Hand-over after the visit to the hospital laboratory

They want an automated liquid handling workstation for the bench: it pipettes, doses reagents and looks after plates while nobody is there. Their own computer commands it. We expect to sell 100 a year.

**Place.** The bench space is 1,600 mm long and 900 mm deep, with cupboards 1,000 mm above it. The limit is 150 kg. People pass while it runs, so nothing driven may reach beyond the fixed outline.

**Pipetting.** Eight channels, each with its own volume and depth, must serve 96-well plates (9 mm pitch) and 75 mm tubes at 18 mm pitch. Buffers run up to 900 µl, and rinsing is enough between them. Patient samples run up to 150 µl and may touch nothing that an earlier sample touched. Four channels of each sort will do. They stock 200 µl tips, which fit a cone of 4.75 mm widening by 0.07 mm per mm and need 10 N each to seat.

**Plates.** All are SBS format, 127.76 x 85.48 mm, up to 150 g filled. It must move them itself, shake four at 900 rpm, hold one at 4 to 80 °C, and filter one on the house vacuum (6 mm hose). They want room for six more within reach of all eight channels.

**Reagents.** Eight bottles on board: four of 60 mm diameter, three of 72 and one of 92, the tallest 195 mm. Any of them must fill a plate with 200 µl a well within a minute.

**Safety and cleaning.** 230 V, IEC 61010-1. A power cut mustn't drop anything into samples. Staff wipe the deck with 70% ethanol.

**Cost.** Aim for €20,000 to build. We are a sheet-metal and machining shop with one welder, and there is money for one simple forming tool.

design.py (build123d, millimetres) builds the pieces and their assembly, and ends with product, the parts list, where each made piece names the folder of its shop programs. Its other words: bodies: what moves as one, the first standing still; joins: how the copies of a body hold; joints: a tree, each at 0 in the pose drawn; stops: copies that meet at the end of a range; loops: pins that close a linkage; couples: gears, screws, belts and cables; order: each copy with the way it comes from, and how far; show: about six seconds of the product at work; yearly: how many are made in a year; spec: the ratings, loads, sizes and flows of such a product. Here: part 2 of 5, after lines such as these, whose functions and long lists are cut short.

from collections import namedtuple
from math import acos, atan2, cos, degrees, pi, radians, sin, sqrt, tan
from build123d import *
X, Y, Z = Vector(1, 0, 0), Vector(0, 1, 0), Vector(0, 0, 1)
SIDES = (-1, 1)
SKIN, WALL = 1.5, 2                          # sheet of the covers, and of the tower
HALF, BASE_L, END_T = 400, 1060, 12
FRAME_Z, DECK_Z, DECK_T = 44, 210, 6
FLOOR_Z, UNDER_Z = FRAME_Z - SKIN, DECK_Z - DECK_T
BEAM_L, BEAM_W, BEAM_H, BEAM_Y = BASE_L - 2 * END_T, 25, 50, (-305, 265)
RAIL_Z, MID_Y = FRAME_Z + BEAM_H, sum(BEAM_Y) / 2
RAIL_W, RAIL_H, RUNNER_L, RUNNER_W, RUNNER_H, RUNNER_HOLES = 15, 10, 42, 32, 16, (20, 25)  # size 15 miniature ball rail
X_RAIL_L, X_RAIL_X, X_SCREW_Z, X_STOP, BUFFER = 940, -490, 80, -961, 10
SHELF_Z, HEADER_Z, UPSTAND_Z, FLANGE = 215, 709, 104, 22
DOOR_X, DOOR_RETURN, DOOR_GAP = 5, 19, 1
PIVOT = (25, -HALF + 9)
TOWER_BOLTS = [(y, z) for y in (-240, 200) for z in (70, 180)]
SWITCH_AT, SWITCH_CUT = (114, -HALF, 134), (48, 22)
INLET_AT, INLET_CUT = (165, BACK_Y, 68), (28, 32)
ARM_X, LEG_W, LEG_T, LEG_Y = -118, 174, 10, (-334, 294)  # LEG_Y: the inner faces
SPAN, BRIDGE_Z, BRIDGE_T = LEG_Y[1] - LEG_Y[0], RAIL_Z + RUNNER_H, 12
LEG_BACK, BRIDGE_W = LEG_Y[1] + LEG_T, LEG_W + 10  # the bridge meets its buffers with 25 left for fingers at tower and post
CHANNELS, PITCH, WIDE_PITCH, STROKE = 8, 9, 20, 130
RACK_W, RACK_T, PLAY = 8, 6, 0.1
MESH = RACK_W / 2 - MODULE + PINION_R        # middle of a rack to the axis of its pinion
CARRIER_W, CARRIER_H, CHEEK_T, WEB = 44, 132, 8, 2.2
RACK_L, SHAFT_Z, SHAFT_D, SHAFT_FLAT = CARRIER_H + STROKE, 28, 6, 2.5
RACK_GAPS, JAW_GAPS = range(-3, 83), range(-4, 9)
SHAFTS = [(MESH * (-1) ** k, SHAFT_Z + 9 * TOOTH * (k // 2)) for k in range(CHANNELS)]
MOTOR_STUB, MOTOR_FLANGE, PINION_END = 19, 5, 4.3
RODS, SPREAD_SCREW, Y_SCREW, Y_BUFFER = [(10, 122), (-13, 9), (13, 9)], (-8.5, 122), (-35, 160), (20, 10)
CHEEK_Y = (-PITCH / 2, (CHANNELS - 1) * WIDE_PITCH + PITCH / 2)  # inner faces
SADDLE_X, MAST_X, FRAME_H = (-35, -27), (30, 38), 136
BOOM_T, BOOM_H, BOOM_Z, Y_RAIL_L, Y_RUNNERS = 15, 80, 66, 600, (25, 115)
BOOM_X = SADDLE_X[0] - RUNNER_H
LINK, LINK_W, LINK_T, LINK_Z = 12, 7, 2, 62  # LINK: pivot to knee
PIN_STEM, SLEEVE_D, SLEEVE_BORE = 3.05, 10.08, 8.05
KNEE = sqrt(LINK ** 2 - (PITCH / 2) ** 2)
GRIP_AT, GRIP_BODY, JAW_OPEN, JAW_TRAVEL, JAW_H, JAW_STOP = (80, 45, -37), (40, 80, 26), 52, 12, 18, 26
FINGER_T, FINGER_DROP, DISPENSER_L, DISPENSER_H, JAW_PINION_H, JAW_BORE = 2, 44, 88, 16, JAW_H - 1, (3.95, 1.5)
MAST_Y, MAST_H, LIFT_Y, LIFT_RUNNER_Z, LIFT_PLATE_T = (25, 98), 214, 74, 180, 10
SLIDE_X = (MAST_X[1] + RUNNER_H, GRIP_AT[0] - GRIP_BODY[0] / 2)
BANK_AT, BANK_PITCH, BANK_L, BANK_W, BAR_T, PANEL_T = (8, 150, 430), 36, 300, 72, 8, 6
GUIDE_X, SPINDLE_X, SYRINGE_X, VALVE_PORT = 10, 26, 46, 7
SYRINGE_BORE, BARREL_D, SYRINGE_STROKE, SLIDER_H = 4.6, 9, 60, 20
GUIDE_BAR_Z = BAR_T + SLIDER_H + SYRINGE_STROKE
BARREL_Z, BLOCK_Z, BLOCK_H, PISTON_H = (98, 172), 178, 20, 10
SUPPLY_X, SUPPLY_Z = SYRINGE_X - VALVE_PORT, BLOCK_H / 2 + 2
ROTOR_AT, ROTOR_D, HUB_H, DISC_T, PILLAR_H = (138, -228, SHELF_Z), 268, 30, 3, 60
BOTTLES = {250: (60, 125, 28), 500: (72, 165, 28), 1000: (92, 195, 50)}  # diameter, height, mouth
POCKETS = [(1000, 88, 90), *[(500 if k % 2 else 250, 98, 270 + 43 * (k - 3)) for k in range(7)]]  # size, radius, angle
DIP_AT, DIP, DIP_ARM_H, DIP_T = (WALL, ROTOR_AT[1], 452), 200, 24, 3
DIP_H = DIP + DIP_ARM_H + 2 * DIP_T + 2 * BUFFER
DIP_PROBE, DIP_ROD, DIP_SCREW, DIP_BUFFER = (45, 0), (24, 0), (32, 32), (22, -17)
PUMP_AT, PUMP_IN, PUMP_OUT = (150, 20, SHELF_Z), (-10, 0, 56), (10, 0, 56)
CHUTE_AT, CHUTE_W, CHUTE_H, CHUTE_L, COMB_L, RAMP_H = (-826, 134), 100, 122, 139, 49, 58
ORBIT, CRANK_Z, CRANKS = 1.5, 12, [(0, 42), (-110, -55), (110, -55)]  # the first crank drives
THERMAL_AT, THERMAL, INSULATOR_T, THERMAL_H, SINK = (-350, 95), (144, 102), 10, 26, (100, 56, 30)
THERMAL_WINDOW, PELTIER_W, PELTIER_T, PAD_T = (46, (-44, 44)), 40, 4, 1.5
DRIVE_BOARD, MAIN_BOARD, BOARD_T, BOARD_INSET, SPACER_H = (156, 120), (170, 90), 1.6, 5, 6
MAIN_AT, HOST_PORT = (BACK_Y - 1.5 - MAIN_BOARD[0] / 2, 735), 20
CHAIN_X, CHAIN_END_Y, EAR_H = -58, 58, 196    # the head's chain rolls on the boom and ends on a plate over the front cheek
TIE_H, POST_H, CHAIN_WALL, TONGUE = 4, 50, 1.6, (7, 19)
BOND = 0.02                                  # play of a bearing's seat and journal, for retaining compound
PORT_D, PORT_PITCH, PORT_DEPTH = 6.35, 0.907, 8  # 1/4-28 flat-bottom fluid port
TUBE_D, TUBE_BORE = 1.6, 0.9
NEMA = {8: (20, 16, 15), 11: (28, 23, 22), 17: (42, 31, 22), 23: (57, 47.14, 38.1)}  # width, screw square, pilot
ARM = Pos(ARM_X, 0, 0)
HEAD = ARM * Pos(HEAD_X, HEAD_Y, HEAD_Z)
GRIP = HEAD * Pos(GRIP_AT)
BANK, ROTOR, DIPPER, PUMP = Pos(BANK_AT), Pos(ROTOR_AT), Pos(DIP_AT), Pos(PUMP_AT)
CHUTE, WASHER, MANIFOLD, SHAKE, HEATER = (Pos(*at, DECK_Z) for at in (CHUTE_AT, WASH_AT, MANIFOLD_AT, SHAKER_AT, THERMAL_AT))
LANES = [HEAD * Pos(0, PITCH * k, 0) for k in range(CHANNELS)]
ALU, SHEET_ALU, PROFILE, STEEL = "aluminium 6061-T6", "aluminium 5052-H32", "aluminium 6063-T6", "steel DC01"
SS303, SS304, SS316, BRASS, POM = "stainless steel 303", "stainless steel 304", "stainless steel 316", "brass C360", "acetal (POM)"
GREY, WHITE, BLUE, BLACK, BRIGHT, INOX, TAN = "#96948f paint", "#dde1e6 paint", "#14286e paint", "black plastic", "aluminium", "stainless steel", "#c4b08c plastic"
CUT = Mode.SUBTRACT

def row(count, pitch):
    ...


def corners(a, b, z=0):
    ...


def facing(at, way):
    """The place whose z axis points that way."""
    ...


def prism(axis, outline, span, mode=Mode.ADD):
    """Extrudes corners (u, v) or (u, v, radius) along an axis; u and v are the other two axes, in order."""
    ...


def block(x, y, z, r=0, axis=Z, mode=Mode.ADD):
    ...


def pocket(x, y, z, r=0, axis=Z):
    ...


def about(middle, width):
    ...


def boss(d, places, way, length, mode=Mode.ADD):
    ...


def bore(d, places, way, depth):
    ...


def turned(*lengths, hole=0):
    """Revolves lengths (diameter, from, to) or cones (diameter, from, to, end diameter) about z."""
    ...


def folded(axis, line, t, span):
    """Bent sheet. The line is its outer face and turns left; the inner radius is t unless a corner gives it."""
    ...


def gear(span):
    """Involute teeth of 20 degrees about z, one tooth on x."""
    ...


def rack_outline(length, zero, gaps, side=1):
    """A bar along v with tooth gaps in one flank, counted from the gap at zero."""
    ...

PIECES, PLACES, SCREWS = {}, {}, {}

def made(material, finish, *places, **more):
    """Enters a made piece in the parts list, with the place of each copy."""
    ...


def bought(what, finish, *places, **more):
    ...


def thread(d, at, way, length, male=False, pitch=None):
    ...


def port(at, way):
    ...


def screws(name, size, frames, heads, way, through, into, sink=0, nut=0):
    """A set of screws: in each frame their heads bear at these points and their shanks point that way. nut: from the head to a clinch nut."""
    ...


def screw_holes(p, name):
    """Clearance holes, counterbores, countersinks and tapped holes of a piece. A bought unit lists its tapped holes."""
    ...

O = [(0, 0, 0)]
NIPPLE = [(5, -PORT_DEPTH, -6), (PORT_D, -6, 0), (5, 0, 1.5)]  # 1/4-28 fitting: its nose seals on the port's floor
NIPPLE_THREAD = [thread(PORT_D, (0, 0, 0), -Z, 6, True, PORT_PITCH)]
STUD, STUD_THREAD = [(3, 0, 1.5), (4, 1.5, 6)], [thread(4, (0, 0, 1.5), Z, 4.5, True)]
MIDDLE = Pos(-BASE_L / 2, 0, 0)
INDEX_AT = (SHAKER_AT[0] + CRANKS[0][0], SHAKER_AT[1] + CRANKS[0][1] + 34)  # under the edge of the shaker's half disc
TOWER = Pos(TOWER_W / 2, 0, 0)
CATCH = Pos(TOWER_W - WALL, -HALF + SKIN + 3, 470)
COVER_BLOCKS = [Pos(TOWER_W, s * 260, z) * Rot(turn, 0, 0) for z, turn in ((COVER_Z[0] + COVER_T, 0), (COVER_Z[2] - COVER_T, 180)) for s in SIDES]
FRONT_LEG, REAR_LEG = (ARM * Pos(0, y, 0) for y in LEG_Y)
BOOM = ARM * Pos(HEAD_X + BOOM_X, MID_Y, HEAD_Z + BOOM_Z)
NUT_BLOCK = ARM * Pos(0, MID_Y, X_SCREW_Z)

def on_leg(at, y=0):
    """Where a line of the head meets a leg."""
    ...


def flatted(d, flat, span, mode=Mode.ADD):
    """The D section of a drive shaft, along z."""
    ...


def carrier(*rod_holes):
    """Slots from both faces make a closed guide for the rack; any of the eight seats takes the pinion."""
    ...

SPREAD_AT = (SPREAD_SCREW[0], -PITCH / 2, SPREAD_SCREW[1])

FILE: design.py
@made(POM, BLACK, *LANES[:-1])
def make_carrier():
    with BuildPart() as p:
        carrier(8 + PLAY, 8 + PLAY, 11)
        bore(5.5, [SPREAD_AT], Y, PITCH)
        screw_holes(p, "Carrier")
    return p.part


@made(POM, BLACK, LANES[-1], threads=[thread(5, SPREAD_AT, Y, PITCH)])
def make_lead_carrier():
    with BuildPart() as p:
        carrier(8 + PLAY, 11, 10)
        screw_holes(p, "Lead carrier")
    return p.part


@made(BRASS, "brass", LANES[-1] * facing((RODS[2][0], PITCH / 2, RODS[2][1]), -Y))
def make_guide_sleeve():  # its knurled end sits in the driven carrier and keeps that from cocking
    with BuildPart() as p:
        turned((SLEEVE_D, 0, 45), hole=SLEEVE_BORE)
    return p.part


@made(SS303, INOX, *[lane * Rot(0, 0, 180 * k) for k, lane in enumerate(LANES)], threads=[thread(4, (0, 0, 0), Z, 7.5), thread(4, (0, 0, RACK_L), -Z, 7.5)])
def make_rack():
    with BuildPart() as p:
        prism(Y, rack_outline((0, RACK_L), SHAFT_Z, RACK_GAPS), RACK_T)
        bore(2.5, O, Z, RACK_L)
        screw_holes(p, "Rack")
    return p.part

PROBE_L, CONE_L, TIP_SEAT, TUBE_TOP = 81, 28, 7, RACK_L + 16


@made(SS316, INOX, *[lane * Pos(0, 0, RACK_L) * Rot(180, 0, 0) for lane in LANES], *LANES[:4], threads=STUD_THREAD)
def make_rack_cap():  # holds the tube, and ends the stroke on the carrier
    with BuildPart() as p:
        turned((4, -8, -5, 8), (8, -5, 0), *STUD, hole=1.7)
    return p.part


@made(SS316, INOX, *LANES[4:], threads=STUD_THREAD)
def make_tip_adapter():
    with BuildPart() as p:
        turned((4.75, -CONE_L, 10 - CONE_L, 5.45), (5.45, 10 - CONE_L, -5), (8, -5, 0), *STUD, hole=1.7)  # tip cone 200
    return p.part


@made(SS316, INOX, *LANES[:4])
def make_probe():
    with BuildPart() as p:
        turned((TUBE_D, -PROBE_L, TUBE_TOP), hole=TUBE_BORE)
    return p.part


@made(SS316, INOX, *LANES[4:])
def make_adapter_tube():
    with BuildPart() as p:
        turned((TUBE_D, -CONE_L, TUBE_TOP), hole=TUBE_BORE)
    return p.part


def cheek(way):
    span = (0, CHEEK_T) if way == Y else (-CHEEK_T, 0)
    block((SADDLE_X[0], MAST_X[1]), span, (0, FRAME_H))
    pocket(37, span, (20, 104), 6, Y)
    bore(8, [(x, 0, z) for x, z in RODS], way, 5)


@made(ALU, BRIGHT, HEAD * Pos(0, CHEEK_Y[0], 0))
def make_front_cheek():
    with BuildPart() as p:
        cheek(-Y)
        (x, z), left = Y_SCREW, SADDLE_X[0]
        prism(Y, [(left, 110), (left, 124, 8), (x - 13, z - 14, 6), (x - 13, EAR_H), (x + 13, EAR_H), (x + 13, FRAME_H, 8), (-10, FRAME_H), (-10, 130)], (-CHEEK_T, 0))
        bore(10.5, [(x, 0, z)], -Y, CHEEK_T)
        screw_holes(p, "Front cheek")
    return p.part


@made(SHEET_ALU, BRIGHT, HEAD * Pos(0, 0, EAR_H))
def make_loom_plate():
    with BuildPart() as p:
        block(about(Y_SCREW[0], 26), (CHEEK_Y[0] - CHEEK_T, 124), (0, 3), 3)
        block((CHAIN_X - 7, Y_SCREW[0]), (CHAIN_END_Y - TONGUE[1], CHAIN_END_Y + 8), (0, 3), 3)
        screw_holes(p, "Loom plate")
    return p.part


@made(ALU, BRIGHT, HEAD * Pos(0, CHEEK_Y[1], 0))
def make_rear_cheek():
    with BuildPart() as p:
        cheek(Y)
        bore(15.2, [(SPREAD_SCREW[0], 0, SPREAD_SCREW[1])], Y, CHEEK_T)
        screw_holes(p, "Rear cheek")
    return p.part


@made(SS303, INOX, *[HEAD * facing((x, 0, z), Y) for x, z in RODS])
def make_carrier_rod():
    with BuildPart() as p:
        turned((8, CHEEK_Y[0] - 5, CHEEK_Y[1] + 4.5))
    return p.part


@made(ALU, BRIGHT, HEAD)
def make_saddle():
    with BuildPart() as p:
        block(SADDLE_X, CHEEK_Y, (16, 116))
        screw_holes(p, "Saddle")
    return p.part


# Equal links, pivoted at their middles and pinned knee to knee, keep all gaps equal. One chain of the scissors

def link_place(k):
    lean = degrees(atan2(KNEE, PITCH / 2)) * (-1) ** k
    return LANES[k] * facing((CARRIER_W / 2 + PLAY + k % 2 * (LINK_T + PLAY), 0, LINK_Z), X) * Rot(0, 0, lean)


def link(knees, d):
    with BuildSketch() as sketch:
        with Locations((sum(knees) / 2, 0)):
            SlotCenterToCenter(LINK * len(knees), LINK_W)
    extrude(sketch.sketch, LINK_T)
    bore(4, O, Z, LINK_T)
    bore(d, [(x, 0, 0) for x in knees], Z, LINK_T)


def link_pin(pressed, free):  # those that sit in plastic are knurled
    turned((2.8, -pressed, 0.3 - pressed, PIN_STEM), (PIN_STEM, 0.3 - pressed, 0), (3.94, 0, free), (6, free, free + 1))


@made(SS304, INOX, link_place(0))
def make_first_link():
    with BuildPart() as p:
        link([LINK], 3)
    return p.part


@made(SS304, INOX, *map(link_place, (2, 4, 6)))
def make_inner_link():
    with BuildPart() as p:
        link([-LINK, LINK], 3)
    return p.part


@made(SS304, INOX, *map(link_place, (1, 3, 5)))
def make_outer_link():
    with BuildPart() as p:
        link([-LINK, LINK], 4)
    return p.part


@made(SS304, INOX, link_place(7))
def make_last_link():
    with BuildPart() as p:
        link([-LINK], 4)
    return p.part


@made(BRASS, "brass", *[lane * facing((CARRIER_W / 2, 0, LINK_Z), X) for lane in LANES[::2]])
def make_short_pivot():
    with BuildPart() as p:
        link_pin(6, LINK_T + 2 * PLAY)
    return p.part


@made(BRASS, "brass", *[lane * facing((CARRIER_W / 2, 0, LINK_Z), X) for lane in LANES[1::2]])
def make_long_pivot():
    with BuildPart() as p:
        link_pin(6, 2 * LINK_T + 3 * PLAY)
    return p.part


@made(BRASS, "brass", *[lane * facing((CARRIER_W / 2 + PLAY + LINK_T, PITCH / 2, LINK_Z + KNEE * (-1) ** k), X) for k, lane in enumerate(LANES[:-1])])
def make_knee_pin():
    with BuildPart() as p:
        link_pin(LINK_T - PLAY, LINK_T + 2 * PLAY)
    return p.part


# ---------------------------------------------------------------- gripper and dispenser

JAWS = [GRIP, GRIP * Rot(0, 0, 180)]
LIFT = HEAD * Pos(GRIP_AT[0], LIFT_Y, MAST_H)
NOZZLES = [(0, y, -DISPENSER_H) for y in row(CHANNELS, PITCH)]  # pitch 9
GALLERY = [(0, s * DISPENSER_L / 2, -6) for s in SIDES]


@made(ALU, BRIGHT, HEAD)
def make_mast():
    with BuildPart() as p:
        (y0, y1), (m0, m1) = CHEEK_Y, MAST_Y
        prism(X, [(y0, 0), (y1, 0), (y1, FRAME_H), (m1, FRAME_H, 8), (m1, MAST_H), (m0, MAST_H), (m0, FRAME_H, 8), (y0, FRAME_H)], MAST_X)
        screw_holes(p, "Mast")
    return p.part


@made(ALU, BRIGHT, LIFT)
def make_motor_shelf():
    with BuildPart() as p:
        block((MAST_X[0] - GRIP_AT[0] - 2, 24), (MAST_Y[0] - LIFT_Y, 24), (0, 8), 3)
        bore(22.5, O, Z, 8)
        screw_holes(p, "Motor shelf")
    return p.part


@made(ALU, BRIGHT, LIFT)
def make_lift_plate():
    with BuildPart() as p:
        block((SLIDE_X[0] - GRIP_AT[0] - 3, 14), (GRIP_AT[1] - LIFT_Y - RUNNER_W / 2, 14), (-LIFT_PLATE_T, 0), 3)
        bore(10.5, O, -Z, LIFT_PLATE_T)
        screw_holes(p, "Lift plate")
    return p.part


@made(PROFILE, "black paint", HEAD * Pos(0, GRIP_AT[1], 0))
def make_gripper_slide():
    with BuildPart() as p:
        block(SLIDE_X, 35, (GRIP_AT[2] + 4, MAST_H - LIFT_PLATE_T))
        screw_holes(p, "Gripper slide")
    return p.part


@made(ALU, "black paint", GRIP)
def make_gripper_body():
    with BuildPart() as p:
        w, l, h = GRIP_BODY
        block(w, l, (0, h), 1)
        for s in SIDES:
            pocket(about(s * MESH, RACK_W + PLAY), l, (0, JAW_H + PLAY))
        pocket(2 * MESH, 30, (0, JAW_H + PLAY))
        bore(15.2, O, Z, h)
        screw_holes(p, "Gripper body")
    return p.part


@made(POM, "white plastic", GRIP * Pos(0, 0, 0.5))
def make_jaw_pinion():
    with BuildPart() as p:
        gear((0, JAW_PINION_H))
        flatted(*JAW_BORE, (0, JAW_PINION_H), CUT)  # pressed on the motor's flatted shaft, and shut in by the dispenser
    return p.part


@made(BRASS, "brass", *[jaw * Pos(MESH, 0, 0) for jaw in JAWS])
def make_jaw_rack():
    with BuildPart() as p:
        prism(Z, rack_outline((-JAW_OPEN / 2, JAW_OPEN), 0, JAW_GAPS, -1), (0, JAW_H))
        pocket((1, RACK_W), (JAW_STOP - 1.5, JAW_STOP + JAW_TRAVEL + 1.5), about(JAW_H / 2, 5), 1.7, X)  # the stop screw runs here
        screw_holes(p, "Jaw rack")
    return p.part


@made(SS304, INOX, *[jaw * Pos(0, JAW_OPEN, 0) for jaw in JAWS])
def make_finger():
    with BuildPart() as p:
        a, b, foot, knee = MESH - 4, MESH + 7, -FINGER_DROP, 12 - FINGER_DROP
        prism(Y, [(-28, foot, 2), (28, foot, 2), (28, knee, 2), (b, knee, 4), (b, JAW_H + 1, 3), (a, JAW_H + 1, 3), (a, knee, 4), (-28, knee, 2)], (0, FINGER_T))
        screw_holes(p, "Finger")
    return p.part


@made("PVDF", BLACK, GRIP, threads=[port(at, -Y * s) for at, s in zip(GALLERY, SIDES)] + [thread(3, at, Z, 7.8) for at in NOZZLES])
def make_dispenser():
    with BuildPart() as p:
        block(GRIP_BODY[0], DISPENSER_L, (-DISPENSER_H, 0), 1)
        for s in SIDES:  # the fingers close into these notches
            pocket(about(s * 15, 20), about(s * (GRIP_BODY[1] / 2 + 9.5), 20), (-DISPENSER_H, 0), 2.2)
        bore(4, GALLERY[:1], Y, DISPENSER_L)
        screw_holes(p, "Dispenser")
    return p.part


@made(SS316, INOX, *[GRIP * Pos(at) for at in NOZZLES], threads=[thread(3, (0, 0, 1.5), Z, 6, True)])
def make_nozzle():
    with BuildPart() as p:
        turned((2, -10, -5), (5, -5, 0), (2.2, 0, 1.5), (3, 1.5, 7.5), hole=1.2)
    return p.part


# ---------------------------------------------------------------- syringe pumps

PUMP_Y = row(CHANNELS, BANK_PITCH)
PUMPS = [BANK * Pos(0, y, 0) for y in PUMP_Y]
SYRINGES = [pump * Pos(SYRINGE_X, 0, 0) for pump in PUMPS]
VALVE_BLOCK = BANK * Pos(0, 0, BLOCK_Z)
OUTLETS = [(BANK_W, y, BLOCK_H / 2) for y in PUMP_Y]
SUPPLY = [(SUPPLY_X, s * BANK_L / 2, SUPPLY_Z) for s in SIDES]
PISTON_Z = BARREL_Z[1] - 0.5 - PISTON_H
PLUNGER_L = PISTON_Z - GUIDE_BAR_Z


@made(ALU, BRIGHT, BANK)
def make_pump_panel():
    with BuildPart() as p:
        block((-PANEL_T, 0), BANK_L + 30, (-8, BLOCK_Z + BLOCK_H + 4), 4, X)
        screw_holes(p, "Pump panel")
    return p.part


@made(ALU, BRIGHT, BANK)
def make_motor_bar():
    with BuildPart() as p:
        block((0, 60), BANK_L, (0, BAR_T))
        bore(22.2, [(SPINDLE_X, y, 0) for y in PUMP_Y], Z, BAR_T)
        bore(6, [(GUIDE_X, y, BAR_T) for y in PUMP_Y], -Z, 5)
        screw_holes(p, "Motor bar")
    return p.part


@made(ALU, BRIGHT, BANK * Pos(0, 0, GUIDE_BAR_Z))
def make_guide_bar():
    with BuildPart() as p:
        block((0, 35), BANK_L, (0, BAR_T))
        bore(6.6, [(SPINDLE_X, y, 0) for y in PUMP_Y], Z, BAR_T)
        bore(6, [(GUIDE_X, y, 0) for y in PUMP_Y], Z, 5)
        screw_holes(p, "Guide bar")
    return p.part


@made(SS303, INOX, *[pump * Pos(GUIDE_X, 0, 0) for pump in PUMPS])
def make_pump_rod():
    with BuildPart() as p:
        turned((6, BAR_T - 5, GUIDE_BAR_Z + 4.5))
    return p.part


@made(POM, "white plastic", *[pump * Pos(0, 0, GUIDE_BAR_Z) for pump in PUMPS],
      threads=[thread(6, (SPINDLE_X, 0, 0), -Z, SLIDER_H), thread(4, (SYRINGE_X, 0, 0), -Z, 10)])
def make_pump_slider():
    with BuildPart() as p:
        block((3, SYRINGE_X + 7), 16, (-SLIDER_H, 0), 2)
        bore(6 + PLAY, [(GUIDE_X, 0, 0)], -Z, SLIDER_H)
        screw_holes(p, "Pump slider")
    return p.part


@made(SS316, INOX, *[at * Pos(0, 0, GUIDE_BAR_Z) for at in SYRINGES], threads=[thread(4, (0, 0, 0), -Z, 8, True), thread(2.5, (0, 0, PLUNGER_L + 1.5), Z, 5, True)])
def make_plunger():
    with BuildPart() as p:
        turned((4, -8, 0), (3, 0, 1.5), (4, 1.5, PLUNGER_L), (1.9, PLUNGER_L, PLUNGER_L + 1.5), (2.5, PLUNGER_L + 1.5, PLUNGER_L + 6.5))
    return p.part


@made("PTFE", "white plastic", *[at * Pos(0, 0, PISTON_Z) for at in SYRINGES], threads=[thread(2.5, (0, 0, 0), Z, 7.3)])
def make_piston():
    with BuildPart() as p:
        lip = SYRINGE_BORE + 0.06  # seals by its oversize
        turned((SYRINGE_BORE - PLAY, 0, 5), (SYRINGE_BORE - PLAY, 5, 5.6, lip), (lip, 5.6, 6), (lip, 6, PISTON_H, 4.1))
        screw_holes(p, "Piston")
    return p.part


@made("borosilicate glass 3.3", "clear", *SYRINGES)
def make_barrel():
    with BuildPart() as p:
        turned((BARREL_D, *BARREL_Z), hole=SYRINGE_BORE)
    return p.part


@made(SS316, INOX, *[at * Pos(0, 0, BLOCK_Z) * Rot(180, 0, 0) for at in SYRINGES], threads=NIPPLE_THREAD)
def make_barrel_cap():
    with BuildPart() as p:
        turned(*NIPPLE, (12, 1.5, 14), hole=1.5)
        bore(BARREL_D + PLAY, [(0, 0, BLOCK_Z - BARREL_Z[1])], Z, 14)
    return p.part


@made("PVDF", "white plastic", VALVE_BLOCK,
      threads=[*[port((SYRINGE_X, y, 0), Z) for y in PUMP_Y], *[port(at, -X) for at in OUTLETS], *[port(at, -Y * s) for at, s in zip(SUPPLY, SIDES)]])
def make_valve_block():
    """Each valve joins its syringe either to the supply gallery behind or to the outlet in front."""
    with BuildPart() as p:
        block((0, BANK_W), BANK_L, (0, BLOCK_H))
        bore(3, SUPPLY[:1], Y, BANK_L)
        for dx, depth in ((-VALVE_PORT, BLOCK_H - SUPPLY_Z), (0, BLOCK_H), (VALVE_PORT, BLOCK_H / 2)):
            bore(1.5, [(SYRINGE_X + dx, y, BLOCK_H) for y in PUMP_Y], -Z, depth)
        bore(2, OUTLETS, -X, BANK_W - SYRINGE_X - VALVE_PORT + 2)
        screw_holes(p, "Valve block")
    return p.part


@made(SS316, INOX, *[VALVE_BLOCK * facing(at, X) for at in OUTLETS], VALVE_BLOCK * facing(SUPPLY[1], Y), GRIP * facing(GALLERY[1], Y), PUMP * Pos(PUMP_OUT), threads=NIPPLE_THREAD)
def make_tube_fitting():  # for tube of 1.5 bore
    with BuildPart() as p:
        turned(*NIPPLE, (9, 1.5, 8), (1.65, 8, 10), (1.9, 10, 10.4), (1.9, 10.4, 12, 1.4), hole=TUBE_BORE)
        bore(1.5, [(0, 0, -PORT_DEPTH)], Z, 14)
    return p.part


@made(SS316, INOX, PUMP * Pos(PUMP_IN), threads=NIPPLE_THREAD)
def make_suction_fitting():  # for hose of 2.5 bore
    with BuildPart() as p:
        turned(*NIPPLE, (9, 1.5, 8), (2.8, 8, 12), (3.2, 12, 12.5), (3.2, 12.5, 15, 2.5), hole=2)
    return p.part


@made("PEEK", TAN, VALVE_BLOCK * facing(SUPPLY[0], -Y), GRIP * facing(GALLERY[0], -Y), threads=NIPPLE_THREAD)
def make_port_plug():
    with BuildPart() as p:
        turned(*NIPPLE, (9, 1.5, 8))
    return p.part


# ---------------------------------------------------------------- carousel and suction probe

PILLARS = [tuple(Vector(20, 0, HUB_H + DISC_T).rotate(Axis.Z, 30 + 120 * k)) for k in range(3)]
POCKET_AT = [(size, Vector(r, 0, 0).rotate(Axis.Z, angle)) for size, r, angle in POCKETS]
DIP_ARM = DIPPER * Pos(0, 0, DIP_T + BUFFER + DIP)


@made(ALU, BRIGHT, ROTOR)
def make_carousel_hub():
    with BuildPart() as p:
        turned((24, 4, 18), (52, 18, HUB_H), hole=8)
        screw_holes(p, "Carousel hub")
    return p.part


@made(SHEET_ALU, BRIGHT, ROTOR * Pos(0, 0, HUB_H))
def make_carousel_floor():
    with BuildPart() as p:
        boss(ROTOR_D, O, Z, DISC_T)
        screw_holes(p, "Carousel floor")
    return p.part


@made(POM, "white plastic", ROTOR * Pos(0, 0, HUB_H + DISC_T + PILLAR_H))
def make_pocket_disc():
    with BuildPart() as p:
        boss(ROTOR_D - 16, O, Z, 2 * DISC_T)  # the pockets are open at the rim, where the bar codes show
        for size, at in POCKET_AT:
            bore(BOTTLES[size][0] + 0.5, [at], Z, 2 * DISC_T)
        screw_holes(p, "Pocket disc")
    return p.part


@made(SHEET_ALU, BRIGHT, DIPPER)
def make_dip_bracket():
    with BuildPart() as p:
        folded(Y, [(58, DIP_H), (0, DIP_H), (0, 0), (58, 0)], DIP_T, (-28, 58))
        bore(22.5, [(*DIP_SCREW, DIP_H)], -Z, DIP_T)
        bore(4.5, [(*DIP_PROBE, 0)], Z, DIP_T)
        pocket((35, 70), (-40, 9), (DIP_H - DIP_T, DIP_H), 3)
        screw_holes(p, "Dip bracket")
    return p.part


@made(SS303, INOX, DIPPER * Pos(*DIP_ROD, 0))
def make_dip_rod():
    with BuildPart() as p:
        turned((10, DIP_T, DIP_H - DIP_T))
        screw_holes(p, "Dip rod")
    return p.part


@made(POM, BLACK, DIP_ARM)
def make_dip_arm():
    with BuildPart() as p:
        block((DIP_T + 0.5, 53), (-23, 46), (0, DIP_ARM_H), 2)  # the bracket behind it keeps it from turning
        pocket((0, 8), about(12, 20), (0, DIP_ARM_H), 3.5)
        bore(10 + PLAY, [(*DIP_ROD, 0)], Z, DIP_ARM_H)
        bore(10.5, [(*DIP_SCREW, 0)], Z, DIP_ARM_H)
        bore(3, [(*DIP_PROBE, 0)], Z, DIP_ARM_H)
        screw_holes(p, "Dip arm")
    return p.part


@made(SS316, INOX, DIP_ARM * Pos(*DIP_PROBE, 0))
def make_suction_probe():
    with BuildPart() as p:
        turned((3, -DIP - 12, DIP_ARM_H + 8), hole=2)
    return p.part


# ---------------------------------------------------------------- boards

def board_holes(size, z=0):
    return corners(size[0] - 2 * BOARD_INSET, size[1] - 2 * BOARD_INSET, z)


@made("FR4", "green plastic", facing((WALL + SPACER_H, BANK_AT[1], 305), X), ARM * facing((0, LEG_BACK + SPACER_H, 330), Y) * Rot(0, 0, 180))
def make_drive_board():  # twelve stepper axes: one board in the tower, one on the arm
    with BuildPart() as p:
        block(*DRIVE_BOARD, (0, BOARD_T))
        bore(3.2, board_holes(DRIVE_BOARD), Z, BOARD_T)
    return p.part


@made("FR4", "green plastic", facing((WALL + SPACER_H, *MAIN_AT), X))
def make_main_board():  # host port, valves, pump, thermal unit and sensors
    with BuildPart() as p:
        block(*MAIN_BOARD, (0, BOARD_T))
        bore(3.2, board_holes(MAIN_BOARD), Z, BOARD_T)
    return p.part


# ---------------------------------------------------------------- bought units; a motor's shaft points along z from its face

MOTORS = {  # name: (as sold, frame size, length, grams, places)
    "X": ("stepper motor NEMA 23 24 V 1.5 A 1.2 Nm with lead screw Tr12x24", 23, 56, 700, [facing((0, MID_Y, X_SCREW_Z), -X) * Rot(0, 0, 180)]),
    "Y": ("stepper motor NEMA 17 24 V 1 A 0.4 Nm with lead screw Tr8x8 x 645", 17, 40, 280, [ARM * facing(on_leg(Y_SCREW, LEG_BACK), -Y)]),
    "Lift": ("stepper motor NEMA 17 24 V 1 A 0.25 Nm with lead screw Tr8x8 x 160", 17, 34, 220, [LIFT * facing((0, 0, 8), -Z)]),
    "Dip": ("stepper motor NEMA 17 24 V 1 A 0.25 Nm with lead screw Tr8x8 x 240", 17, 34, 220, [DIPPER * facing((*DIP_SCREW, DIP_H), -Z)]),
    "Spacing": ("stepper motor NEMA 8 24 V 0.5 A 0.03 Nm with lead screw M5", 8, 30, 60, [HEAD * facing((SPREAD_SCREW[0], CHEEK_Y[1] + CHEEK_T, SPREAD_SCREW[1]), -Y)]),
    "Pump": ("stepper motor NEMA 11 24 V 0.6 A 0.06 Nm with lead screw M6", 11, 32, 110, [pump * Pos(SPINDLE_X, 0, 0) for pump in PUMPS]),
    "Gear": ("geared stepper motor NEMA 8 24 V 0.4 A 0.15 Nm, detent 0.03 Nm", 8, 48, 90,
             [*[ARM * facing(on_leg(at, LEG_BACK), -Y) for at in SHAFTS], GRIP * facing((0, 0, GRIP_BODY[2]), -Z)]),
    "Carousel": ("geared stepper motor NEMA 17 24 V 1 A 3 Nm", 17, 60, 480, [ROTOR * Pos(0, 0, -WALL)]),
    "Shaker": ("stepper motor NEMA 17 24 V 1.2 A 0.45 Nm", 17, 40, 280, [SHAKE * Pos(*CRANKS[0], -DECK_T)]),
}


def stator(name):
    what, _, _, grams, places = MOTORS[name]
    return bought(what, "blackened steel", *places, grams=grams)


def rotor(name, d=0, pitch=0, length=0):
    return bought(MOTORS[name][0], INOX, *MOTORS[name][4], material=SS303, threads=[thread(d, (0, 0, 2), Z, length - 2, True, pitch)] if d else [])


def motor(name, shaft):
    _, size, length, _, _ = MOTORS[name]
    width, _, pilot = NEMA[size]
    with BuildPart() as p:
        block(width, width, (-length, 0), width / 14)
        boss(pilot, O, Z, 1.5)
        bore(shaft + PLAY, [(0, 0, -10)], Z, 12)
        for x, y, _ in corners(width, width) * (size == 23):  # this size has plain holes in a flange
            pocket(about(x, 21), about(y, 21), (-length, -MOTOR_FLANGE), 4)
        screw_holes(p, name + " motor")
    return p.part


def spindle(d, length, journal=None, flat=0):
    with BuildPart() as p:
        turned((d, -10, length), *([(journal[0] - BOND, length, journal[1])] if journal else []))
        if flat:
            pocket((d / 2 - flat, d), d, (4, length))
    return p.part


X_THREAD, Y_THREAD, LIFT_THREAD, DIP_THREAD, SPACING_THREAD, PUMP_THREAD = BASE_L - END_T, SPAN + LEG_T, 160, 240, 100, GUIDE_BAR_Z + 6


@stator("X")
def make_x_motor():
    return motor("X", 12)


@rotor("X", 12, 3, X_THREAD)
def make_x_screw():
    return spindle(12, X_THREAD, (8, X_THREAD + 7))


@stator("Y")
def make_y_motor():
    return motor("Y", 8)


@rotor("Y", 8, 2, Y_THREAD)
def make_y_screw():
    return spindle(8, Y_THREAD, (5, Y_THREAD + 7))


@stator("Lift")
def make_lift_motor():
    return motor("Lift", 8)


@rotor("Lift", 8, 2, LIFT_THREAD)
def make_lift_screw():
    return spindle(8, LIFT_THREAD)


@stator("Dip")
def make_dip_motor():
    return motor("Dip", 8)


@rotor("Dip", 8, 2, DIP_THREAD)
def make_dip_screw():
    return spindle(8, DIP_THREAD)


@stator("Spacing")
def make_spacing_motor():
    return motor("Spacing", 5)


@rotor("Spacing", 5, 0.8, SPACING_THREAD)
def make_spacing_screw():
    return spindle(5, SPACING_THREAD)


@stator("Pump")
def make_pump_motor():
    return motor("Pump", 6)


@rotor("Pump", 6, 1, PUMP_THREAD)
def make_pump_screw():  # 200 steps a turn: 12,000 steps a stroke
    return spindle(6, PUMP_THREAD)


@stator("Gear")
def make_gear_motor():
    return motor("Gear", 4)


@rotor("Gear")
def make_gear_shaft():
    return spindle(4, MOTOR_STUB, flat=0.5)


@stator("Carousel")
def make_carousel_motor():
    return motor("Carousel", 8)


@rotor("Carousel")
def make_carousel_shaft():
    return spindle(8, 24, flat=1)


@stator("Shaker")
def make_shaker_motor():
    return motor("Shaker", 5)


@rotor("Shaker")
def make_shaker_shaft():
    return spindle(5, 14, flat=0.5)


RAIL_SCREWS = {"X": [-460, *row(4, 200), 460], "Y": row(5, 120), "Lift": row(3, 40)}
X_RAILS = [Pos(X_RAIL_X, y, RAIL_Z) for y in BEAM_Y]
UPRIGHT = HEAD * Plane((MAST_X[1], GRIP_AT[1], 0), x_dir=Z, z_dir=X).location


def guide(name, *places):
    return bought(f"miniature ball rail guide 15 with runners, {name} axis", INOX, *places, material="stainless steel 440C")


def rail(name, length):
    with BuildPart() as p:
        block(length, RAIL_W, (0, RAIL_H))
        for s in SIDES:
            pocket(length, about(s * RAIL_W / 2, 2), (6, 8))
        screw_holes(p, name)
    return p.part


def runner(name):
    with BuildPart() as p:
        block(RUNNER_L, RUNNER_W, (4, RUNNER_H))
        pocket(RUNNER_L, RAIL_W + PLAY, (0, RAIL_H + PLAY / 2))
        for s in SIDES:
            block(RUNNER_L, about(s * RAIL_W / 2, 2 - PLAY), about(7, 2 - PLAY))
        screw_holes(p, name)
    return p.part


@guide("X", *X_RAILS)
def make_x_rail():
    return rail("X rail", X_RAIL_L)


@guide("X", *[Pos(ARM_X + s * 45, y, RAIL_Z) for y in BEAM_Y for s in SIDES])
def make_x_runner():
    return runner("X runner")


@guide("Y", BOOM * facing(O[0], X))
def make_y_rail():
    return rail("Y rail", Y_RAIL_L)


@guide("Y", *[HEAD * facing((BOOM_X, y, BOOM_Z), X) for y in Y_RUNNERS])
def make_y_runner():
    return runner("Y runner")


@guide("lift", UPRIGHT * Pos(115, 0, 0))
def make_lift_rail():
    return rail("Lift rail", 186)


@guide("lift", UPRIGHT * Pos(LIFT_RUNNER_Z, 0, 0))
def make_lift_runner():
    return runner("Lift runner")


@bought("flanged lead screw nut Tr12x24", "brass", NUT_BLOCK * facing(O[0], X), material=BRASS, threads=[thread(12, (0, 0, 5), -Z, 25, pitch=3)])
def make_x_nut():
    with BuildPart() as p:
        turned((18, -20, 0), (36, 0, 5), hole=12)
        screw_holes(p, "X nut")
    return p.part


@bought("flanged lead screw nut Tr8x8", "brass", HEAD * facing((Y_SCREW[0], CHEEK_Y[0], Y_SCREW[1]), Y), LIFT * facing((0, 0, -LIFT_PLATE_T), -Z),
        DIP_ARM * Pos(*DIP_SCREW, DIP_ARM_H), material=BRASS, threads=[thread(8, (0, 0, 3.5), -Z, 11.5, pitch=2)])
def make_lead_nut():
    with BuildPart() as p:
        turned((10.2, -8, 0), (22, 0, 3.5), hole=8)
        screw_holes(p, "Lead nut")
    return p.part


X_BEARING = facing((END_T - BASE_L, MID_Y, X_SCREW_Z), -X)
SMALL_BEARINGS = [FRONT_LEG * facing(on_leg(Y_SCREW), -Y), *[SHAKE * Pos(*at, -5) for at in CRANKS[1:]], *[SHAKE * Pos(x + ORBIT, y, CRANK_Z) for x, y in CRANKS]]


def ring(outside, inside, width):
    with BuildPart() as p:
        turned((outside, 0, width), hole=inside)
    return p.part


@bought("BEARING 608", INOX, X_BEARING)
def make_large_outer_ring():
    return ring(22, 12.6, 7)


@bought("BEARING 608", INOX, X_BEARING)
def make_large_inner_ring():
    return ring(12.5, 8, 7)


@bought("BEARING 625", INOX, *SMALL_BEARINGS)
def make_outer_ring():
    return ring(16, 8.6, 5)


@bought("BEARING 625", INOX, *SMALL_BEARINGS)
def make_inner_ring():
    return ring(8.5, 5, 5)


def studded(name, size, places, into, through="", nut=0):
    """A bought part with a threaded stud along -z: it gets its holes like a screw."""
    screws(name, size, places, O, -Z, through, into, nut=nut)
    return {"threads": [thread(SCREWS[name].d, (0, 0, 0), -Z, SCREWS[name].length, True)]}


BUFFER_Z = BRIDGE_Z + BRIDGE_T / 2
BUFFERS = {"Stop block": [facing((X_STOP, y, BUFFER_Z), X) for y in BEAM_Y], "Right end": [facing((-END_T, y, BUFFER_Z), -X) for y in BEAM_Y],
           "Front leg": [FRONT_LEG * facing(on_leg(Y_BUFFER), Y)], "Rear leg": [REAR_LEG * facing(on_leg(Y_BUFFER), -Y)],
           "Dip bracket": [DIPPER * Pos(*DIP_BUFFER, DIP_T), DIPPER * facing((*DIP_BUFFER, DIP_H - DIP_T), -Z)]}
FEET = {"Rail beam": [MIDDLE * facing((s * 470, y, FLOOR_Z), -Z) for y in BEAM_Y for s in SIDES], "Tower floor": [facing((190, s * 360, FLOOR_Z), -Z) for s in SIDES]}
DOOR_PINS = [Pos(*PIVOT, SHELF_Z), facing((*PIVOT, HEADER_Z), -Z)]
KNOB, THERMISTOR = CHUTE * facing((-COMB_L - 6, -CHUTE_W / 2, RAMP_H - 9), -Y), HEATER * facing((0, -36, INSULATOR_T), -Z)
EARTH, CUT_OUT = Pos(120, 360, FLOOR_Z), HEATER * facing((0, 36, INSULATOR_T), -Z)
POWER, CAMERA = Pos(160, 170, FLOOR_Z + WALL), facing((WALL, -75, 340), X)


@bought("rubber buffer 12 x 10 with stud M4", "black rubber", *sum(BUFFERS.values(), []), grams=3,
        **[studded("buffers " + into, "Stud M4x6", places, into, nut=DIP_T * (into == "Dip bracket")) for into, places in BUFFERS.items()][0])
def make_buffer():
    with BuildPart() as p:
        turned((4, -6, 0), (12, 0, BUFFER))
    return p.part


@bought("levelling foot 40 with stud M6", BLACK, *sum(FEET.values(), []), grams=60,
        **[studded("feet " + into, "Stud M6x14", places, into, "Floor pan", WALL * (into == "Tower floor")) for into, places in FEET.items()][0])
def make_foot():
    with BuildPart() as p:
        turned((6, -14, 0), (20, 0, 26), (20, 26, 34, 40), (40, 34, FLOOR_Z))
    return p.part


@bought("shoulder screw 5 x 4, M4", INOX, *DOOR_PINS, material=SS303,
        **[studded("pivot " + into, "Stud M4x4", [at], into, nut=WALL) for into, at in zip(("Shelf", "Roof"), DOOR_PINS)][0])
def make_door_pin():
    with BuildPart() as p:
        turned((4, -4, 0), (5, 0, 4), (9, 4, 7.5))
        hex_socket(2.5, 7.5)
    return p.part


@bought("NYLON M5", "white plastic", DOOR_PINS[0])
def make_door_washer():
    return ring(10, 5.3, DOOR_GAP)


@bought("MAGNET 12x3", "chrome", CATCH * facing((-18, 0, -14), -Y), *[at * facing((0, 0, 10), X) for at in COVER_BLOCKS])
def make_magnet():
    with BuildPart() as p:
        turned((12, 0, 3))
    return p.part


@bought("inductive proximity sensor M8x0.75 24 V, 2 mm on all metals", INOX, CATCH * facing((-18, -2, 14), Y), facing((*INDEX_AT, DECK_Z + 2), -Z),
        grams=12, threads=[thread(8, (0, 0, 0), Z, 24, True, 0.75)])
def make_round_sensor():  # one tells that the door is shut, one parks the shaker
    with BuildPart() as p:
        turned((8, 0, 24), (7, 24, 30))
    return p.part


HOME = Pos(-32, BEAM_Y[1] + BEAM_W / 2 + 4, BRIDGE_Z - 1)


@bought("inductive proximity sensor 8 x 8 x 44, 24 V, 2 mm on all metals", "brass", HOME, grams=15)
def make_home_sensor():  # the bridge passes over it; the other slides find their zero at a stop
    with BuildPart() as p:
        block(8, 8, (-44, 0))
        screw_holes(p, "Home sensor")
    return p.part


def nut(d, across, height):
    with BuildPart() as p:
        with BuildSketch():
            RegularPolygon(across / 2, 6, major_radius=False)
            Circle(d / 2, mode=CUT)
        extrude(amount=height)
    return p.part


@bought("ISO4035 M8x0.75", INOX, CATCH * facing((-18, WALL, 14), Y), facing((*INDEX_AT, UNDER_Z), -Z))
def make_sensor_nut():
    return nut(8, 13, 4)


@bought("knurled thumb screw M3x5", BLACK, KNOB, grams=3, **studded("knob", "Stud M3x5", [KNOB], "", "Tip stripper"))
def make_bag_knob():  # the tip bag hangs on it
    with BuildPart() as p:
        turned((3, -5, 0), (7, 0, 5), (14, 5, 11), (14, 11, 12, 12))
    return p.part


@bought("ISO4032 M3", INOX, KNOB * facing((0, 0, -SKIN), -Z))
def make_knob_nut():
    return nut(3, 5.5, 2.4)


@bought("NTC thermistor probe 10k with stud M3", "brass", THERMISTOR, grams=2, **studded("thermistor", "Stud M3x5", [THERMISTOR], "Thermal block"))
def make_thermistor():
    with BuildPart() as p:
        turned((3, -5, 0), (7, 0, 8))
    return p.part


@bought("bimetal thermal cut-out 90 C, 24 V 5 A, with stud M3", "brass", CUT_OUT, grams=4, **studded("cut-out", "Stud M3x5", [CUT_OUT], "Thermal block"))
def make_thermal_cutout():
    with BuildPart() as p:
        turned((3, -5, 0), (10, 0, 8))
    return p.part


@bought("Peltier module 40 x 40 x 4, 24 V 60 W", "white plastic", HEATER * Pos(0, 0, -DECK_T), grams=25)
def make_peltier_module():
    with BuildPart() as p:
        block(PELTIER_W, PELTIER_W, (0, PELTIER_T))
    return p.part


@bought("self-adhesive thermal gap pad 40 x 40 x 2, 6 W/mK", "grey rubber", HEATER * Pos(0, 0, PELTIER_T - DECK_T), material="silicone")
def make_gap_pad():  # squeezed by a quarter
    with BuildPart() as p:
        block(PELTIER_W, PELTIER_W, (0, PAD_T))
    return p.part


@bought("self-adhesive polyester label, hot surface, IEC 60417-5041", "#f5c400 plastic", HEATER * Pos(95, 0, 0), grams=1)
def make_hot_surface_mark():  # beside the thermal block, because a plate hides its top
    with BuildPart() as p:
        prism(Z, [(-14, -8, 1), (14, -8, 1), (0, 16, 1)], (0, 0.3))
    return p.part


@bought("fan 60 x 15, 24 V 2 W", BLACK, HEATER * Pos(0, 0, -DECK_T - SINK[2]), grams=45)
def make_fan():
    with BuildPart() as p:
        block(60, 60, (-15, 0), 4)
        bore(56, O, -Z, 15)
        boss(26, [(0, 0, -15)], Z, 13)
        block(58, 4, (-15, -13))
        block(4, 58, (-15, -13))
        screw_holes(p, "Fan")
    return p.part


@bought("hexagon spacer M4 x 60, male-female", INOX, *[ROTOR * Pos(at) for at in PILLARS], material=SS303,
        threads=[*studded("pillars", "Stud M4x10", [ROTOR * Pos(at) for at in PILLARS], "Carousel hub", "Carousel floor")["threads"], thread(4, (0, 0, PILLAR_H), -Z, 10)])
def make_pillar():
    with BuildPart() as p:
        with BuildSketch():
            RegularPolygon(4, 6, major_radius=False)
        extrude(amount=PILLAR_H)
        boss(4, O, -Z, 10)
        bore(4, [(0, 0, PILLAR_H)], -Z, 10)
    return p.part


@bought("3/2-way solenoid valve for manifolds, PEEK and FFKM, 24 V 2 W", BLACK, *[at * Pos(0, 0, BLOCK_Z + BLOCK_H) for at in SYRINGES], grams=45)
def make_valve():
    with BuildPart() as p:
        block(26, 30, (0, 6), 2)
        block(26, 16, (6, 42), 2)
        screw_holes(p, "Valve")
    return p.part


@bought("diaphragm liquid pump 24 V 10 W, 0.3 l/min, ports 1/4-28", BLACK, PUMP, grams=220, threads=[port(PUMP_IN, -Z), port(PUMP_OUT, -Z)])
def make_membrane_pump():
    with BuildPart() as p:
        block(56, 40, (0, 3), 3)
        block(36, 40, (3, 56), 3)
        boss(32, [(0, -20, 24)], -Y, 45)
        bore(PORT_D, [PUMP_IN, PUMP_OUT], -Z, PORT_DEPTH)
        screw_holes(p, "Membrane pump")
    return p.part


@bought("bar code camera module 5 V 1 W, serial", BLACK, CAMERA, grams=40)
def make_camera():
    with BuildPart() as p:
        block(26, 40, (0, 48), 3)
        boss(16, [(-13, 0, 34)], -X, 5)
        screw_holes(p, "Camera")
    return p.part


@bought("enclosed power supply 230 V to 24 V 320 W", "zinc steel", POWER, grams=900)
def make_power_supply():
    with BuildPart() as p:
        block(115, 215, (0, 30))
        screw_holes(p, "Power supply")
    return p.part


@bought("mains inlet C14 with fuse T4A, 250 V", BLACK, facing(INLET_AT, Y), grams=25)
def make_mains_inlet():
    with BuildPart() as p:
        block(50, INLET_CUT[1] + 4, (0, 3), 4)
        block(INLET_CUT[0] - 0.6, INLET_CUT[1] - 0.6, (-22, 0), 1)
        pocket(24.5, (-13, 3.5), (-14, 3), 2)
        for x, y in ((-7, -3), (7, -3), (0, -7)):
            block(about(x, 2), about(y, 4), (-14, -1))
        screw_holes(p, "Mains inlet")
    return p.part


SWITCH = "snap-in rocker switch IP65 with panel seal, two poles, 250 V 10 A, 4 N"
ROCK, GASKET_T = 14, 0.5


@bought(SWITCH, "#77756f plastic", facing(SWITCH_AT, -Y), grams=18)
def make_switch_body():
    with BuildPart() as p:
        w, h = SWITCH_CUT
        block(w + 6, h + 5, (GASKET_T, 1.5), 1.5)
        block(w - 0.2, h - 0.2, (-22, GASKET_T), 1)
        prism(Y, [(-w / 2 - 0.5, -WALL), (w / 2 + 0.5, -WALL), (w / 2 - 0.2, -8), (0.2 - w / 2, -8)], 8)  # barbs
        pocket(w - 3, h - 3, (-14, 2))
        boss(3, [(0, 1 - h / 2, -4)], Y, h - 2)
    return p.part


@bought(SWITCH, "black rubber", facing(SWITCH_AT, -Y), material="rubber EPDM")
def make_switch_seal():  # keeps a spill from the shelf out of the panel's cut-out
    with BuildPart() as p:
        w, h = SWITCH_CUT
        block(w + 6, h + 5, (0, GASKET_T), 1.5)
        pocket(w, h, (0, GASKET_T), 1)
    return p.part


@bought(SWITCH, BLACK, facing(SWITCH_AT, -Y) * Pos(0, 0, -4) * Rot(0, -ROCK / 2, 0), grams=4)
def make_switch_rocker():
    with BuildPart() as p:
        prism(Y, [(-21, -4), (21, -4), (21, 7), (0, 5), (-21, 7)], SWITCH_CUT[1] - 3.2)
        bore(3.1, [(0, -15, 0)], Y, 30)
    return p.part


@bought("STUD M4x12", "zinc steel", EARTH)
def make_earth_stud():
    with BuildPart() as p:
        turned((4, 0, 12))
    return p.part


# The teeth of these washers cut through the coat, and so earth the back panel and the base

BACK_SCREWS, LOCK_T = row(2, 160), 0.5


@bought("toothed lock washer M4", "zinc steel", EARTH * Pos(0, 0, WALL + 1.5), *[TOWER * facing((x, HALF, UPSTAND_Z - 8), Y) for x in BACK_SCREWS], material="spring steel")
def make_lock_washer():
    return ring(8, 4.3, LOCK_T)


@bought("toothed lock washer M6", "zinc steel", *[facing((-END_T, *at), -X) for at in TOWER_BOLTS], material="spring steel")
def make_tower_washer():
    return ring(11, 6.4, 0.7)


@bought("ISO4032 M4", "zinc steel", EARTH * Pos(0, 0, WALL + 2))
def make_earth_nut():
    return nut(4, 7, 3.2)
